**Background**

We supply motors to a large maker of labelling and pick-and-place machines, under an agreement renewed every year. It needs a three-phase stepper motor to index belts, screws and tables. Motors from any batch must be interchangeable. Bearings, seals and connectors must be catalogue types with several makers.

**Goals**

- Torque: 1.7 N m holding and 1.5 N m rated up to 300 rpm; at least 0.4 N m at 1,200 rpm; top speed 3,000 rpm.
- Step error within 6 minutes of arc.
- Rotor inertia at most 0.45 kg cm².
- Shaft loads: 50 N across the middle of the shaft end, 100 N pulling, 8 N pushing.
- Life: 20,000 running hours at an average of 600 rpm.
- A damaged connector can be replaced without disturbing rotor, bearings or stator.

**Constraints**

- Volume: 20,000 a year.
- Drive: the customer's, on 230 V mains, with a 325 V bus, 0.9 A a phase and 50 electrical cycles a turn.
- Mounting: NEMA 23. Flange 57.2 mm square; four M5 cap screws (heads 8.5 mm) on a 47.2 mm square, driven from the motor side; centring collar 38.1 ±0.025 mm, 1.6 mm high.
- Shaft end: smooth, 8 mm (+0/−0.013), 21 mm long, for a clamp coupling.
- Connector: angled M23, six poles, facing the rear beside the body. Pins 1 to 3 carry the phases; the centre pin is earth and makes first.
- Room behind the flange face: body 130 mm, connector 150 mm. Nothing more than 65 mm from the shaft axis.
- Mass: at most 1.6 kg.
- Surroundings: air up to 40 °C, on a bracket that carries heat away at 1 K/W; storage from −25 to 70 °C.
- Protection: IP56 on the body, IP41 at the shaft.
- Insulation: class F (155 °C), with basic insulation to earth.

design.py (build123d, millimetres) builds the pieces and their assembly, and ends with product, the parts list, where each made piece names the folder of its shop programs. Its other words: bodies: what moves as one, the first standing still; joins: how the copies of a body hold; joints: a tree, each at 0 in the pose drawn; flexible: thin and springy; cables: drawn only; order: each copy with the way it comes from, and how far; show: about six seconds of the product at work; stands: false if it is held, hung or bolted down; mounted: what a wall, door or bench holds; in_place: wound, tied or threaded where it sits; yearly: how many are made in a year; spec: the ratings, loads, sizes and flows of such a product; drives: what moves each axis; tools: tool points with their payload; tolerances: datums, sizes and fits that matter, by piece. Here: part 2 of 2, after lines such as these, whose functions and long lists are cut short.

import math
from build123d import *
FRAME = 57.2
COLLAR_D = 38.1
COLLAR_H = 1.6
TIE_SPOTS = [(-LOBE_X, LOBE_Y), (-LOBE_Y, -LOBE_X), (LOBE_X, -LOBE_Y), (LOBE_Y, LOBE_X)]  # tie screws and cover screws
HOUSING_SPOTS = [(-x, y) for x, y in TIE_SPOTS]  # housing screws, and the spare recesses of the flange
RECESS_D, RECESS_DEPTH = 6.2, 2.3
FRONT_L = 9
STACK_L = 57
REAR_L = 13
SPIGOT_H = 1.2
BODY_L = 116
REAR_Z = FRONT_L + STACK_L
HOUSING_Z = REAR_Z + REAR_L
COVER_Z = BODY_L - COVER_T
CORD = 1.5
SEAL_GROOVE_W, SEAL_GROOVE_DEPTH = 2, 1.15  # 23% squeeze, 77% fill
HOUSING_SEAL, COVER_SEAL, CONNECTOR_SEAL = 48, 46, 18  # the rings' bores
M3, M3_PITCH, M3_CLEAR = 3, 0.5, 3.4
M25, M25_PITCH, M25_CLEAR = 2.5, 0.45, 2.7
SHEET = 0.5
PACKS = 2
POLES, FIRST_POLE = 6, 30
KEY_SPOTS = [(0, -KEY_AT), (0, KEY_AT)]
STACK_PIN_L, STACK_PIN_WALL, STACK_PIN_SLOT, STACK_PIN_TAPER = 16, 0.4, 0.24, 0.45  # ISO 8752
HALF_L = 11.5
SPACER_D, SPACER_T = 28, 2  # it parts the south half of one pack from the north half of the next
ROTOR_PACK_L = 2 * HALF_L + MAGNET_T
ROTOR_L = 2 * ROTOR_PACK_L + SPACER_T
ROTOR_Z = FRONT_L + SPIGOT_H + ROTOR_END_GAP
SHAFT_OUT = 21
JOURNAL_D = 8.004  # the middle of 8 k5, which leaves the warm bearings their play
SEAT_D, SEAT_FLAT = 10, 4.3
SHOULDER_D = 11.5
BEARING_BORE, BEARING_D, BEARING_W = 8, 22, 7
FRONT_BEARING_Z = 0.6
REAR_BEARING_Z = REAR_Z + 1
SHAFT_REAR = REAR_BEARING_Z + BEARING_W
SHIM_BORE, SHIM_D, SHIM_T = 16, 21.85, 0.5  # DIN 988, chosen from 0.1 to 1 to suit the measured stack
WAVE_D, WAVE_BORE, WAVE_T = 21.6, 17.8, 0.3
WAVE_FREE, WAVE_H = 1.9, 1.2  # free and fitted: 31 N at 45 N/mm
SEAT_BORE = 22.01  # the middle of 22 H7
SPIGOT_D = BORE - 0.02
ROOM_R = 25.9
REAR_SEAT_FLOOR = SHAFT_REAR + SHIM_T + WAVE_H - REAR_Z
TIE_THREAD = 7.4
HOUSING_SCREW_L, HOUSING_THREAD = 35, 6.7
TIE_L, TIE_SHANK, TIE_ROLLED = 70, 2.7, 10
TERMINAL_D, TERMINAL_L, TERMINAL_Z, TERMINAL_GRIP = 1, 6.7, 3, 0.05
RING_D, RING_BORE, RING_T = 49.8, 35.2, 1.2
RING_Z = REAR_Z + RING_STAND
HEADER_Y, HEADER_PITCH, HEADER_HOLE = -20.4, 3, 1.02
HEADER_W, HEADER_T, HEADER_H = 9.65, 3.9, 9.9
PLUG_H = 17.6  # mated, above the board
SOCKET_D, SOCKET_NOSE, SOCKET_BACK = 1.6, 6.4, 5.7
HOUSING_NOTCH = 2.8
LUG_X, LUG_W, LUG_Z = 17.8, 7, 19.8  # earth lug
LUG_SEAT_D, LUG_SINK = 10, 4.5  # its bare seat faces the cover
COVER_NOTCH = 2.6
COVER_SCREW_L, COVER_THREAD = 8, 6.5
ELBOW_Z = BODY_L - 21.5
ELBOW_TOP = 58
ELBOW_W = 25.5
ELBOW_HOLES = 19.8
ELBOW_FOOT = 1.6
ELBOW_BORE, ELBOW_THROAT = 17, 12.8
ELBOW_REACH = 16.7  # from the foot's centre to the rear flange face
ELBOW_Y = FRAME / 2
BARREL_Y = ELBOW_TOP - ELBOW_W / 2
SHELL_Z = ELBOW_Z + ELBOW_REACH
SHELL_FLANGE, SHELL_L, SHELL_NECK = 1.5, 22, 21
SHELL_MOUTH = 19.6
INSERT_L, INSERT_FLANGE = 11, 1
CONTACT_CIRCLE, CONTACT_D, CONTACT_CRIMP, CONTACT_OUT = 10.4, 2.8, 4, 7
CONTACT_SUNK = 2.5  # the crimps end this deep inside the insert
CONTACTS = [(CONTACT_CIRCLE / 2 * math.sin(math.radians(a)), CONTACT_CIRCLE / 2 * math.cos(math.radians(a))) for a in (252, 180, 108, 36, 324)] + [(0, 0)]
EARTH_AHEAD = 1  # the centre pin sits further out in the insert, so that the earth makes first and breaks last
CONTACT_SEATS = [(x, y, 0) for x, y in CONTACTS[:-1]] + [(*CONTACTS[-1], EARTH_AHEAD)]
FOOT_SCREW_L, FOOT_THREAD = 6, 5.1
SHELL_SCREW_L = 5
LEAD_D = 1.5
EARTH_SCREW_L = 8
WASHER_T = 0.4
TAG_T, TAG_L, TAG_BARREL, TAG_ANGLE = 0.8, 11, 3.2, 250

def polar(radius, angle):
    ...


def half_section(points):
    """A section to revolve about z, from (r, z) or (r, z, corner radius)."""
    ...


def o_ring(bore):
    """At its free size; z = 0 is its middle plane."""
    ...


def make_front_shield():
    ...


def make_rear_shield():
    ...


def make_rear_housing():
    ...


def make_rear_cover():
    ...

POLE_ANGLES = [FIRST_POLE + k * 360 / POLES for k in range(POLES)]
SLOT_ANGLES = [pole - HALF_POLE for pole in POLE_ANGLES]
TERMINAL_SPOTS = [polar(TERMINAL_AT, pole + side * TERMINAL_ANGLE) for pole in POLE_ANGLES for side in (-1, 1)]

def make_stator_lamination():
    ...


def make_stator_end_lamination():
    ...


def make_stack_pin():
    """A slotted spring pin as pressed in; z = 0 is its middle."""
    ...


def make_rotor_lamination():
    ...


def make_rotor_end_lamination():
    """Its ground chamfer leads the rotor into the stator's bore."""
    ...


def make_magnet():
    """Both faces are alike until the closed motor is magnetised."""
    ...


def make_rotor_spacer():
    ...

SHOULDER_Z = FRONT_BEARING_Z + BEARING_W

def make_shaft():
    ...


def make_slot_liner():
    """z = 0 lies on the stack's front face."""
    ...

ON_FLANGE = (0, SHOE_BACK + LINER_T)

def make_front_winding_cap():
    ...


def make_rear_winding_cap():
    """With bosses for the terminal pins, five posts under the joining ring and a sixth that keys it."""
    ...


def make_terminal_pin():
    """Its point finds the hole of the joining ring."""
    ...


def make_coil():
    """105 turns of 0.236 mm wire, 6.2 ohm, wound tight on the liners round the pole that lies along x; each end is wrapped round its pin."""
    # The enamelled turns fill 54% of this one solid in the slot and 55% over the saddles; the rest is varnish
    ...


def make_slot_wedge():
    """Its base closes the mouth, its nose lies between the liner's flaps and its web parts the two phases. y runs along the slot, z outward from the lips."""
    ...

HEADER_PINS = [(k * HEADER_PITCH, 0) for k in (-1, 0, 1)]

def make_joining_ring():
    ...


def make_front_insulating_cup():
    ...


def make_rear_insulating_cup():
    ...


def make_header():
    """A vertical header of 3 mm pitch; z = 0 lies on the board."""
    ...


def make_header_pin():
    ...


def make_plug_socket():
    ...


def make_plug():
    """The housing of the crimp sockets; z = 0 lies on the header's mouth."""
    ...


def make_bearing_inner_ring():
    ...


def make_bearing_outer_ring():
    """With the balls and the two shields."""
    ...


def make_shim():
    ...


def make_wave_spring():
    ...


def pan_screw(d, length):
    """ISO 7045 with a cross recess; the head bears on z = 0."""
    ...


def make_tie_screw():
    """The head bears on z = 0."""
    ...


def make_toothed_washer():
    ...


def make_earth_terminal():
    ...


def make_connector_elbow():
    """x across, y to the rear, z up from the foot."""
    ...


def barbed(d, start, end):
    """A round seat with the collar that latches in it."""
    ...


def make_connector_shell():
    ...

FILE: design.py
def make_connector_insert():
    """It shrouds the crimps, and its flange covers the floor of the shell's mouth."""
    with BuildPart() as insert:
        add(barbed(ELBOW_BORE, 0, INSERT_L))
        with Locations((0, 0, INSERT_L)):
            Cylinder(SHELL_MOUTH / 2 - 0.1, INSERT_FLANGE, align=(Align.CENTER, Align.CENTER, Align.MIN))
        with Locations(*CONTACT_SEATS):
            add(barbed(CONTACT_D, -EARTH_AHEAD, INSERT_L), mode=Mode.SUBTRACT)
            Hole(1)
    return insert.part


def make_contact():
    """A 2 mm crimp pin; z = 0 lies on the insert's back."""
    tip = INSERT_L + INSERT_FLANGE + CONTACT_OUT
    with BuildPart() as contact:
        add(barbed(CONTACT_D, CONTACT_SUNK, INSERT_L))
        Cylinder(LEAD_D / 2 + 0.05, CONTACT_SUNK + CONTACT_CRIMP, align=(Align.CENTER, Align.CENTER, Align.MIN), mode=Mode.SUBTRACT)
        revolve(half_section([(0, INSERT_L), (1, INSERT_L), (1, tip, 0.8), (0, tip)]), Axis.Z)
    return contact.part


MOTOR = Plane((0, 0, FRAME / 2), x_dir=(-1, 0, 0), z_dir=(0, 1, 0))


def at(z, x=0, y=0, turn=0, over=False):
    """A place in the motor, z behind the flange; over: the piece is turned to face the front."""
    return MOTOR.location * Pos(x, y, z) * Rot(0, 0, turn) * Rot(0, 180 * over, 0)


def point(x, y, z):
    return [round(v, 3) for v in MOTOR.from_local_coords((x, y, z))]


PACK_SHEETS = round(STACK_L / PACKS / SHEET)
HALF_SHEETS = round(HALF_L / SHEET)
PACK_STARTS = [FRONT_L + k * STACK_L / PACKS for k in range(PACKS)]
# Each rotor half: where its end sheet lies, and which way it is stacked. In both packs the north half is the front one, so one pulse magnetises both.
ROTOR_PACK_STARTS = [ROTOR_Z, ROTOR_Z + ROTOR_PACK_L + SPACER_T]
HALVES = [half for z in ROTOR_PACK_STARTS for half in ((z, 1), (z + ROTOR_PACK_L, -1))]
WEDGE_SEAT = Plane((ON_FLANGE[1], 0, STACK_L / 2), x_dir=(0, 1, 0), z_dir=(1, 0, 0)).location
LUG_FACE = COVER_Z - LUG_SINK
SEAL_SUNK = SEAL_GROOVE_DEPTH / 2
FLANGE_SPOTS = [(x * ELBOW_HOLES / 2, y * ELBOW_HOLES / 2) for x, y in ((-1, -1), (1, -1), (1, 1), (-1, 1))]

if __name__ == "__main__":
    stator_sheet, stator_end = make_stator_lamination(), make_stator_end_lamination()
    rotor_sheet, rotor_end = make_rotor_lamination(), make_rotor_end_lamination()
    liner, wedge, coil, terminal = make_slot_liner(), make_slot_wedge(), make_coil(), make_terminal_pin()
    stack_pin, magnet, contact, seal = make_stack_pin(), make_magnet(), make_contact(), o_ring(CONNECTOR_SEAL)
    header_pin, plug_socket = make_header_pin(), make_plug_socket()
    inner_ring, outer_ring = make_bearing_inner_ring(), make_bearing_outer_ring()
    tie_screw, housing_screw, cover_screw = make_tie_screw(), pan_screw(M3, HOUSING_SCREW_L), pan_screw(M3, COVER_SCREW_L)
    foot_screw, shell_screw = pan_screw(M25, FOOT_SCREW_L), pan_screw(M25, SHELL_SCREW_L)
    foot = Pos(*point(0, ELBOW_Y, ELBOW_Z))
    assembly = Compound(children=[
        at(0) * make_front_shield(),  # Front shield-1
        at(REAR_Z) * make_rear_shield(),  # Rear shield-1
        at(HOUSING_Z) * make_rear_housing(),  # Rear housing-1
        at(COVER_Z) * make_rear_cover(),  # Rear cover-1
        at(HOUSING_Z - SEAL_SUNK) * o_ring(HOUSING_SEAL),  # Housing O-ring-1
        at(COVER_Z + SEAL_SUNK) * o_ring(COVER_SEAL),  # Cover O-ring-1
        *[at(z) * stator_end for z in PACK_STARTS],  # Stator end lamination
        *[at(z + k * SHEET) * stator_sheet for z in PACK_STARTS for k in range(1, PACK_SHEETS)],  # Stator lamination
        *[at(PACK_STARTS[1], x, y) * stack_pin for x, y in KEY_SPOTS],  # Stack pin
        *[at(FRONT_L, turn=slot) * liner for slot in SLOT_ANGLES],  # Slot liner
        at(FRONT_L, over=True) * make_front_winding_cap(),  # Front winding cap-1
        at(REAR_Z) * make_rear_winding_cap(),  # Rear winding cap-1
        *[at(REAR_Z + TERMINAL_Z, x, y) * terminal for x, y in TERMINAL_SPOTS],  # Terminal pin
        *[at(FRONT_L, turn=pole) * coil for pole in POLE_ANGLES],  # Coil
        *[at(FRONT_L, turn=slot) * WEDGE_SEAT * wedge for slot in SLOT_ANGLES],  # Slot wedge
        at(RING_Z) * make_joining_ring(),  # Joining ring-1
        at(RING_Z + RING_T, y=HEADER_Y) * make_header(),  # Header-1
        *[at(RING_Z + RING_T, x, HEADER_Y) * header_pin for x, _ in HEADER_PINS],  # Header pin
        at(RING_Z + RING_T + HEADER_H, y=HEADER_Y) * make_plug(),  # Plug-1
        *[at(RING_Z + RING_T + HEADER_H, x, HEADER_Y) * plug_socket for x, _ in HEADER_PINS],  # Plug socket
        at(FRONT_L, over=True) * make_front_insulating_cup(),  # Front insulating cup-1
        at(REAR_Z) * make_rear_insulating_cup(),  # Rear insulating cup-1
        at(0) * make_shaft(),  # Shaft-1
        *[at(z, over=way < 0) * rotor_end for z, way in HALVES],  # Rotor end lamination
        *[at(z + way * k * SHEET, over=way < 0) * rotor_sheet for z, way in HALVES for k in range(1, HALF_SHEETS)],  # Rotor lamination
        *[at(z + HALF_L) * magnet for z in ROTOR_PACK_STARTS],  # Rotor magnet
        at(ROTOR_Z + ROTOR_PACK_L) * make_rotor_spacer(),  # Rotor spacer-1
        *[at(z) * inner_ring for z in (FRONT_BEARING_Z, REAR_BEARING_Z)],  # Bearing inner ring
        *[at(z) * outer_ring for z in (FRONT_BEARING_Z, REAR_BEARING_Z)],  # Bearing outer ring
        at(SHAFT_REAR) * make_shim(),  # Shim-1
        at(SHAFT_REAR + SHIM_T) * make_wave_spring(),  # Wave spring-1
        *[at(RECESS_DEPTH, x, y, over=True) * tie_screw for x, y in TIE_SPOTS],  # Tie screw
        *[at(COVER_Z - HOUSING_NOTCH, x, y) * housing_screw for x, y in HOUSING_SPOTS],  # Housing screw
        *[at(BODY_L - COVER_NOTCH, x, y) * cover_screw for x, y in TIE_SPOTS],  # Cover screw, thread lock
        at(LUG_FACE, LUG_X) * make_toothed_washer(),  # Toothed washer-1
        at(LUG_FACE + WASHER_T, LUG_X, turn=TAG_ANGLE) * make_earth_terminal(),  # Earth terminal-1
        at(LUG_FACE + WASHER_T + TAG_T, LUG_X) * pan_screw(M3, EARTH_SCREW_L),  # Earth screw-1
        foot * make_connector_elbow(),  # Connector elbow-1
        foot * Pos(0, 0, -SEAL_SUNK) * seal,  # Connector O-ring-1
        at(SHELL_Z - SEAL_SUNK, y=BARREL_Y) * seal,  # Connector O-ring-2
        at(SHELL_Z, y=BARREL_Y) * make_connector_shell(),  # Connector shell-1
        at(SHELL_Z, y=BARREL_Y) * make_connector_insert(),  # Connector insert-1
        *[at(SHELL_Z + z, x, BARREL_Y + y) * contact for x, y, z in CONTACT_SEATS],  # Connector contact
        *[foot * Pos(x, y, ELBOW_FOOT) * foot_screw for x, y in FLANGE_SPOTS],  # Foot screw, thread lock
        *[at(SHELL_Z + SHELL_FLANGE, x, BARREL_Y + y) * shell_screw for x, y in FLANGE_SPOTS],  # Shell screw, thread lock
    ])


def copies(name, count):
    return [f"{name}-{k + 1}" for k in range(count)]


def stack(name, number, sheets):
    """The sheets of one pack, from its end sheet on."""
    return [f"{name} end lamination-{number + 1}", *[f"{name} lamination-{number * (sheets - 1) + k}" for k in range(1, sheets)]]


def put(names, way, travel):
    return {"put": names, "from": way, "travel": travel}


def thread(d, pitch, start, end):
    return {"male": False, "d": d, "pitch": pitch, "from": list(start), "to": list(end)}


def lead(finish, *stations):
    """A lead through (x, y, z, direction) in the motor."""
    return {"d": LEAD_D, "finish": finish, "through": [["stator", point(x, y, z), [-dx, dz, dy]] for x, y, z, (dx, dy, dz) in stations]}


def phase_lead(finish, x, contact):
    (cx, cy), rise = contact, ELBOW_Z + 1
    return lead(finish, (x, HEADER_Y, RING_Z + RING_T + HEADER_H + SOCKET_BACK, (0, 0, 1)), (x, HEADER_Y, RING_Z + RING_T + PLUG_H + 2, (0, 0, 1)),
                (x, HEADER_Y + 7, RING_Z + RING_T + PLUG_H + 9, (0, 1, 0)), (x, FRAME / 2 - 6, rise, (0, 1, 0)), (x, BARREL_Y + cy - 8, rise, (0, 1, 0)),
                (cx, BARREL_Y + cy, rise + 8, (0, 0, 1)), (cx, BARREL_Y + cy, CRIMP_Z, (0, 0, 1)))


FRONT, REAR, ABOVE = [0, -1, 0], [0, 1, 0], [0, 0, 1]
STATOR_PACKS = [stack("Stator", k, PACK_SHEETS) for k in range(PACKS)]
ROTOR_HALVES = [stack("Rotor", k, HALF_SHEETS) for k in range(len(HALVES))]
HALVES_IN_LINE = [half[::way] for half, (_, way) in zip(ROTOR_HALVES, HALVES)]
ROTOR_STACK = [*HALVES_IN_LINE[0], "Rotor magnet-1", *HALVES_IN_LINE[1], "Rotor spacer-1", *HALVES_IN_LINE[2], "Rotor magnet-2", *HALVES_IN_LINE[3]]
COILS, LINERS, WEDGES = copies("Coil", POLES), copies("Slot liner", POLES), copies("Slot wedge", POLES)
TERMINALS, STACK_PINS = copies("Terminal pin", len(TERMINAL_SPOTS)), copies("Stack pin", len(KEY_SPOTS))
PINNED = round(STACK_PIN_L / 2 / SHEET) - 1  # sheets of each pack that a pin grips
BEARING = "deep-groove ball bearing 608-2Z/C3, 8 x 22 x 7"
RECEPTACLE = "M23 flange receptacle, 6 poles (5 + leading PE), crimp pins 2 mm, 400 V 20 A, IP67"
HEADER = "high-temperature wire-to-board header, 3 poles, 3 mm pitch, keyed, PPS, gold-plated, 600 V 5 A, 175 C"
PLUG = "high-temperature latching plug with crimp sockets, 3 poles, 3 mm pitch, keyed, PPS, gold-plated, 600 V 5 A, 175 C"
CRIMP_Z = SHELL_Z + CONTACT_SUNK + CONTACT_CRIMP
TAG_WAY = (*polar(1, TAG_ANGLE), 0)
TAG_Z = LUG_FACE + WASHER_T + TAG_BARREL / 2
EARTH_Z = ELBOW_Z - 3.5  # the earth lead loops forward and rises ahead of the phases

product = {
    "name": "Three-phase stepper motor, 57 mm flange",
    "yearly": 20000,
    "pieces": {
        # The front shield is painted black, and bright only where it is machined, as on the flange face and the collar's rim
        "Front shield": {"folder": "front_shield", "material": "aluminium A380", "finish": "aluminium", "inside": "black paint"},
        "Rear shield": {"folder": "rear_shield", "material": "aluminium A380", "finish": "black paint",
                        "threads": [thread(M3, M3_PITCH, (x, y, 0), (x, y, TIE_THREAD)) for x, y in TIE_SPOTS]
                        + [thread(M3, M3_PITCH, (x, y, REAR_L), (x, y, REAR_L - HOUSING_THREAD)) for x, y in HOUSING_SPOTS]},
        "Rear housing": {"folder": "rear_housing", "material": "aluminium A380", "finish": "black paint"},
        "Rear cover": {"folder": "rear_cover", "material": "aluminium A380", "finish": "black paint"},
        "Housing O-ring": {"bought": f"ORING {HOUSING_SEAL}x{CORD}", "material": "rubber FKM", "finish": "black rubber"},
        "Cover O-ring": {"bought": f"ORING {COVER_SEAL}x{CORD}", "material": "rubber FKM", "finish": "black rubber"},
        "Stator lamination": {"folder": "stator_lamination", "material": "electrical steel M400-50A", "finish": "black paint"},
        "Stator end lamination": {"folder": "stator_end_lamination", "material": "electrical steel M400-50A", "finish": "black paint"},
        "Stack pin": {"bought": "slotted spring pin ISO 8752 2 x 16, heavy duty, 2.82 kN", "material": "spring steel", "finish": "oiled spring steel", "grams": 0.236,
                      "flexible": True},
        "Slot liner": {"folder": "slot_liner", "material": "PPSU", "finish": "white plastic"},
        "Front insulating cup": {"folder": "front_insulating_cup", "material": "PPSU", "finish": "white plastic"},
        "Rear insulating cup": {"folder": "rear_insulating_cup", "material": "PPSU", "finish": "white plastic"},
        "Front winding cap": {"folder": "front_winding_cap", "material": "PPS-GF40", "finish": "#c8b48c plastic"},
        "Rear winding cap": {"folder": "rear_winding_cap", "material": "PPS-GF40", "finish": "#c8b48c plastic"},
        "Slot wedge": {"folder": "slot_wedge", "material": "PPS-GF40", "finish": "#c8b48c plastic"},
        "Terminal pin": {"bought": f"knurled bobbin pin {TERMINAL_D} x {TERMINAL_L}, tinned", "material": "phosphor bronze", "finish": "tin", "grams": 0.04},
        "Coil": {"bought": "enamelled copper winding wire 0.236 mm, grade 2, class H, solderable, 15.7 m", "material": "copper", "finish": "copper", "grams": 6.4},
        "Joining ring": {"folder": "joining_ring", "material": "FR4", "finish": "green plastic"},
        "Header": {"bought": HEADER, "material": "PPS-GF40", "finish": "black plastic", "grams": 0.5},
        "Header pin": {"bought": HEADER, "material": "brass", "finish": "gold", "grams": 0.04},
        "Plug": {"bought": PLUG, "material": "PPS-GF40", "finish": "black plastic", "grams": 0.5},
        "Plug socket": {"bought": PLUG, "material": "beryllium copper", "finish": "gold", "grams": 0.15},
        "Shaft": {"folder": "shaft", "material": "stainless steel 303", "finish": "stainless steel"},
        "Rotor lamination": {"folder": "rotor_lamination", "material": "electrical steel M400-50A", "finish": "steel"},
        "Rotor end lamination": {"folder": "rotor_end_lamination", "material": "electrical steel M400-50A", "finish": "steel"},
        "Rotor magnet": {"bought": "ring magnet 30 x 10.1 x 2, oriented along its axis, supplied unmagnetised, neodymium N38SH, 150 C", "material": "neodymium magnet", "finish": "nickel", "grams": 9.4},
        "Rotor spacer": {"folder": "rotor_spacer", "material": "aluminium 5052-H32", "finish": "aluminium"},
        "Bearing inner ring": {"bought": BEARING, "material": "bearing steel 100Cr6", "finish": "steel", "grams": 3},
        "Bearing outer ring": {"bought": BEARING, "material": "bearing steel 100Cr6", "finish": "steel", "grams": 10},
        "Shim": {"bought": "shim ring DIN 988 16 x 22 x 0.5", "material": "steel", "finish": "steel", "grams": 0.68},
        "Wave spring": {"bought": f"wave spring washer for bearing 608, {WAVE_D} x {WAVE_BORE} x {WAVE_T}, {WAVE_FREE} high when free", "material": "spring steel",
                        "finish": "bright steel", "grams": 0.277, "flexible": True},
        "Tie screw": {"folder": "tie_screw", "material": "bolt steel 23MnB4", "finish": "zinc steel",
                      "threads": [thread(M3, M3_PITCH, (0, 0, -TIE_L), (0, 0, TIE_ROLLED - TIE_L)) | {"male": True}]},
        "Housing screw": {"bought": f"ISO7045 M3x{HOUSING_SCREW_L}", "finish": "blackened steel"},
        "Cover screw, thread lock": {"bought": f"ISO7045 M3x{COVER_SCREW_L}", "finish": "blackened steel"},
        "Earth screw": {"bought": f"ISO7045 M3x{EARTH_SCREW_L}", "finish": "zinc steel"},
        "Toothed washer": {"bought": "toothed lock washer DIN 6797 A 3.2", "material": "spring steel", "finish": "zinc steel", "grams": 0.05},
        "Earth terminal": {"bought": "bare crimp ring terminal DIN 46234 3-1, M3, 0.5-1 mm2", "material": "copper, tinned", "finish": "tin", "grams": 0.5},
        "Connector elbow": {"bought": "M23 angled connector housing, 25 mm flanges, die-cast zinc, nickel-plated", "material": "zinc", "finish": "nickel", "grams": 62,
                            "threads": [thread(M25, M25_PITCH, (x, ELBOW_REACH, BARREL_Y - ELBOW_Y + z), (x, ELBOW_W / 2 - 0.3, BARREL_Y - ELBOW_Y + z)) for x, z in FLANGE_SPOTS]},
        "Connector O-ring": {"bought": f"ORING {CONNECTOR_SEAL}x{CORD}", "material": "rubber FKM", "finish": "black rubber"},
        "Connector shell": {"bought": RECEPTACLE, "material": "brass", "finish": "nickel", "grams": 23},
        "Connector insert": {"bought": RECEPTACLE, "material": "PA6-GF30 V0", "finish": "black plastic", "grams": 2.3},
        "Connector contact": {"bought": RECEPTACLE, "material": "brass", "finish": "gold", "grams": 0.7},
        "Foot screw, thread lock": {"bought": f"ISO7045 M2.5x{FOOT_SCREW_L}", "finish": "zinc steel"},
        "Shell screw, thread lock": {"bought": f"ISO7045 M2.5x{SHELL_SCREW_L}", "finish": "zinc steel"},
    },
    "bodies": {"stator": ["Front shield-1"], "rotor": ["Shaft-1", *ROTOR_STACK, *copies("Bearing inner ring", 2)]},
    "joins": [
        *[[a, b, "press"] for pack in STATOR_PACKS + ROTOR_HALVES for a, b in zip(pack, pack[1:])],
        *[[name, sheet, "press"] for name in STACK_PINS for sheet in STATOR_PACKS[0][-PINNED:] + STATOR_PACKS[1][:PINNED]],
        *[[name, "Shaft-1", "glue"] for name in ROTOR_STACK],
        *[[name, "Shaft-1", "press"] for name in copies("Bearing inner ring", 2)],
        *[[name, cap, "tie"] for name in COILS for cap in ("Front winding cap-1", "Rear winding cap-1")],
        *[[wedge, liner, "glue"] for wedge, liner in zip(WEDGES, LINERS)],  # the winding's varnish, which bonds all sheets, liners, wedges, caps and coils
        *[[name, "Rear winding cap-1", "press"] for name in TERMINALS],
        *[[COILS[k // 2], name, "solder"] for k, name in enumerate(TERMINALS)],
        *[[name, "Joining ring-1", "solder"] for name in TERMINALS + copies("Header pin", 3)],
        ["Front insulating cup-1", "Front shield-1", "glue"],
        ["Rear insulating cup-1", "Rear shield-1", "glue"],
        ["Plug-1", "Header-1", "snap"],
    ],
    "joints": [{"name": "shaft", "type": "hinge", "on": "stator", "moves": "rotor", "at": point(0, 0, 0), "axis": FRONT}],
    "drives": [{"joint": "shaft", "by": ["Coil-1", "Rotor magnet-1"], "rated": 1.5, "peak": 1.7, "speed": 18000, "brake": False}],
    "tools": [{"on": "Shaft-1", "at": point(0, 0, -SHAFT_OUT / 2), "payload_kg": 5.1}],
    # Supply: one rail, the 325 V bus of the external drive, chopped to 0.9 A a phase; the drive also holds the fuses and the stop circuit.
    # Contacts 1, 2, 3 (U, V, W) - three ETFE leads of 0.5 mm2 - plug - header - joining ring - terminal pins - two opposite coils in series - star point.
    # Contact 6 (earth) - green-yellow lead - ring terminal on the housing's lug. From the housing, bare faces screwed metal to metal - elbow and shell, cover, rear shield.
    # From the rear shield: its bare threads - tie screws - spot faces of the front shield; and both turned seats - bare end faces of the stack - interlocks and stack pins.
    # Contacts 4 and 5 are free. No brake, encoder or fan.
    "cables": [
        phase_lead("brown plastic", -HEADER_PITCH, CONTACTS[0]),
        phase_lead("blue plastic", 0, CONTACTS[1]),
        phase_lead("black plastic", HEADER_PITCH, CONTACTS[2]),
        lead("#9acd32 plastic", (LUG_X + TAG_WAY[0] * (TAG_L - 3), TAG_WAY[1] * (TAG_L - 3), TAG_Z, TAG_WAY),
             (LUG_X + TAG_WAY[0] * TAG_L, TAG_WAY[1] * TAG_L, TAG_Z, TAG_WAY), (12, -17, (TAG_Z + EARTH_Z) / 2, (0, 0, -1)), (12, -9, EARTH_Z, (0, 1, 0)),
             (0, FRAME / 2 - 8, EARTH_Z, (0, 1, 0)), (0, BARREL_Y - 8, EARTH_Z, (0, 1, 0)), (0, BARREL_Y, EARTH_Z + 8, (0, 0, 1)), (0, BARREL_Y, CRIMP_Z + EARTH_AHEAD, (0, 0, 1))),
    ],
    "order": [
        {"group": "header", "steps": [{"put": ["Header-1", *copies("Header pin", 3)]}]},
        {"group": "ring with header", "steps": [{"put": ["Joining ring-1"]}, put(["@header"], REAR, 15)]},
        {"group": "plug", "steps": [{"put": ["Plug-1", *copies("Plug socket", 3)]}]},
        {"group": "cap with pins", "steps": [{"put": ["Rear winding cap-1"]}, put(TERMINALS, REAR, 8)]},
        # Each pack is stacked in the die. Packs are paired to 57 +-0.25 and pinned before winding; after the varnish the bore is honed and both end faces are brushed bare.
        {"group": "rear pack", "steps": [{"put": STATOR_PACKS[1][:1]}, *[put([name], REAR, 5) for name in STATOR_PACKS[1][1:]]]},
        {"group": "wound stator", "steps": [
            {"put": STATOR_PACKS[0][:1]},
            *[put([name], REAR, 5) for name in STATOR_PACKS[0][1:]],
            put(STACK_PINS, REAR, 12),
            put(["@rear pack"], REAR, 12),
            put(["Front winding cap-1"], FRONT, 10),
            put(LINERS, REAR, 65),
            put(["@cap with pins"], REAR, 10),
            {"put": COILS, "in_place": "wound"},
            put(WEDGES, FRONT, 72),
            put(["@ring with header"], REAR, 10)]},
        # Each half goes on as one stack, and a comb in the grooves sets the exact half pitch while the glue cures; the halves are sorted to a rotor of 52 +-0.5.
        # The rotor is ground, washed and fitted unmagnetised. One pulse along the axis magnetises it in the closed motor, after the tie screws.
        {"group": "rotor", "steps": [
            {"put": ["Shaft-1"]},
            *[put([name], REAR, 66) for name in ROTOR_STACK],
            put(["Bearing inner ring-1", "Bearing outer ring-1"], FRONT, 32),
            put(["Bearing inner ring-2", "Bearing outer ring-2"], REAR, 12)]},
        {"group": "receptacle", "steps": [{"put": ["Connector shell-1", "Connector insert-1", *copies("Connector contact", len(CONTACTS))]}]},
        {"group": "terminal housing", "steps": [
            {"put": ["Rear housing-1"]},
            put(["Connector O-ring-1"], ABOVE, 10),
            put(["Connector elbow-1"], ABOVE, 15),
            put(copies("Foot screw, thread lock", 4), ABOVE, 40),
            put(["Connector O-ring-2"], REAR, 10),
            put(["@receptacle"], REAR, 15),
            put(copies("Shell screw, thread lock", 4), REAR, 30)]},
        {"group": "lined front shield", "steps": [{"put": ["Front shield-1"]}, put(["Front insulating cup-1"], REAR, 12)]},
        {"group": "cover", "steps": [{"put": ["Rear cover-1"]}, put(["Cover O-ring-1"], FRONT, 8)]},
        {"put": ["Rear shield-1"]},
        put(["Rear insulating cup-1"], FRONT, 20),
        put(["Wave spring-1"], FRONT, 20),
        put(["Shim-1"], FRONT, 20),
        put(["@wound stator"], FRONT, 30),
        put(["@rotor"], FRONT, 80),
        put(["@lined front shield"], FRONT, 40),
        put(copies("Tie screw", 4), FRONT, 80),
        put(["Housing O-ring-1"], REAR, 15),
        put(["@terminal housing"], REAR, 20),
        put(copies("Housing screw", 4), REAR, 45),
        put(["Toothed washer-1"], REAR, 12),
        put(["Earth terminal-1"], REAR, 12),
        put(["Earth screw-1"], REAR, 20),
        put(["@plug"], REAR, 40),
        put(["@cover"], REAR, 25),
        put(copies("Cover screw, thread lock", 4), REAR, 25),
    ],
    "show": [{"move": {"shaft": 90}, "seconds": 0.7}, {"move": {"shaft": 180}, "seconds": 0.7}, {"move": {"shaft": 270}, "seconds": 0.7},
             {"move": {"shaft": 0}, "seconds": 1.2}, {"move": {"shaft": 1080}, "seconds": 2.7, "steady": True}],
    "tolerances": {
        "Front shield": {"general": "ISO 2768-mK", "datums": [[ROOM_R + 1, 0, FRONT_L], [SPIGOT_D / 2, 0, FRONT_L + SPIGOT_H / 2]],
                         "features": [{"at": [COLLAR_D / 2, 0, -COLLAR_H / 2], "size": [-0.025, 0.025], "position": 0.05},
                                      {"at": [SEAT_BORE / 2, 0, FRONT_L / 2], "size": "JS7", "position": 0.02, "ra": 0.8},
                                      {"at": [SPIGOT_D / 2, 0, FRONT_L + SPIGOT_H / 2], "size": "js7"}]},
        "Rear shield": {"general": "ISO 2768-mK", "datums": [[ROOM_R + 1, 0, 0], [SPIGOT_D / 2, 0, -SPIGOT_H / 2]],
                        "features": [{"at": [SEAT_BORE / 2, 0, REAR_SEAT_FLOOR / 2], "size": "JS7", "position": 0.02, "ra": 0.8},
                                     {"at": [SPIGOT_D / 2, 0, -SPIGOT_H / 2], "size": "js7"}]},
        "Shaft": {"general": "ISO 2768-mK", "datums": [[(SHOULDER_D + JOURNAL_D) / 4, 0, SHOULDER_Z], [JOURNAL_D / 2, 0, SHOULDER_Z / 2]],
                  "features": [{"at": [SEAT_D / 2, 0, ROTOR_Z + ROTOR_L / 2], "size": "h6", "position": 0.01},
                               {"at": [0, SEAT_FLAT, ROTOR_Z + ROTOR_L / 2], "place": 0.04},
                               *[{"at": [JOURNAL_D / 2, 0, z + BEARING_W / 2], "size": "js5"} for z in (FRONT_BEARING_Z, REAR_BEARING_Z)]]},
    },
    "stands": False,
    "mounted": ["Front shield-1"],
    "spec": {
        "size": [FRAME, SHAFT_OUT + SHELL_Z + SHELL_L, FRAME / 2 + ELBOW_TOP],
        "grams": 1400,
        "mates": [["Front shield-1", "NEMA 23"]],
        "volts": 230,  # the supply of the external drive; the motor itself never hangs on the mains
        "ip": 41,  # at the shaft, which has no seal; the rest of the body is IP56
        "rpm": 3000, "celsius": [-25, 70], "ambient": 40,  # it runs in air of up to 40 C and is stored at up to 70
        "loads": [{"on": "Shaft-1", "newtons": 50, "way": [0, 0, -1], "at": point(0, 0, -SHAFT_OUT / 2)},
                  {"on": "Shaft-1", "newtons": 100, "way": FRONT, "at": point(0, 0, -SHAFT_OUT)},
                  {"joint": "shaft", "newton_metres": 1.7}],
    },
}
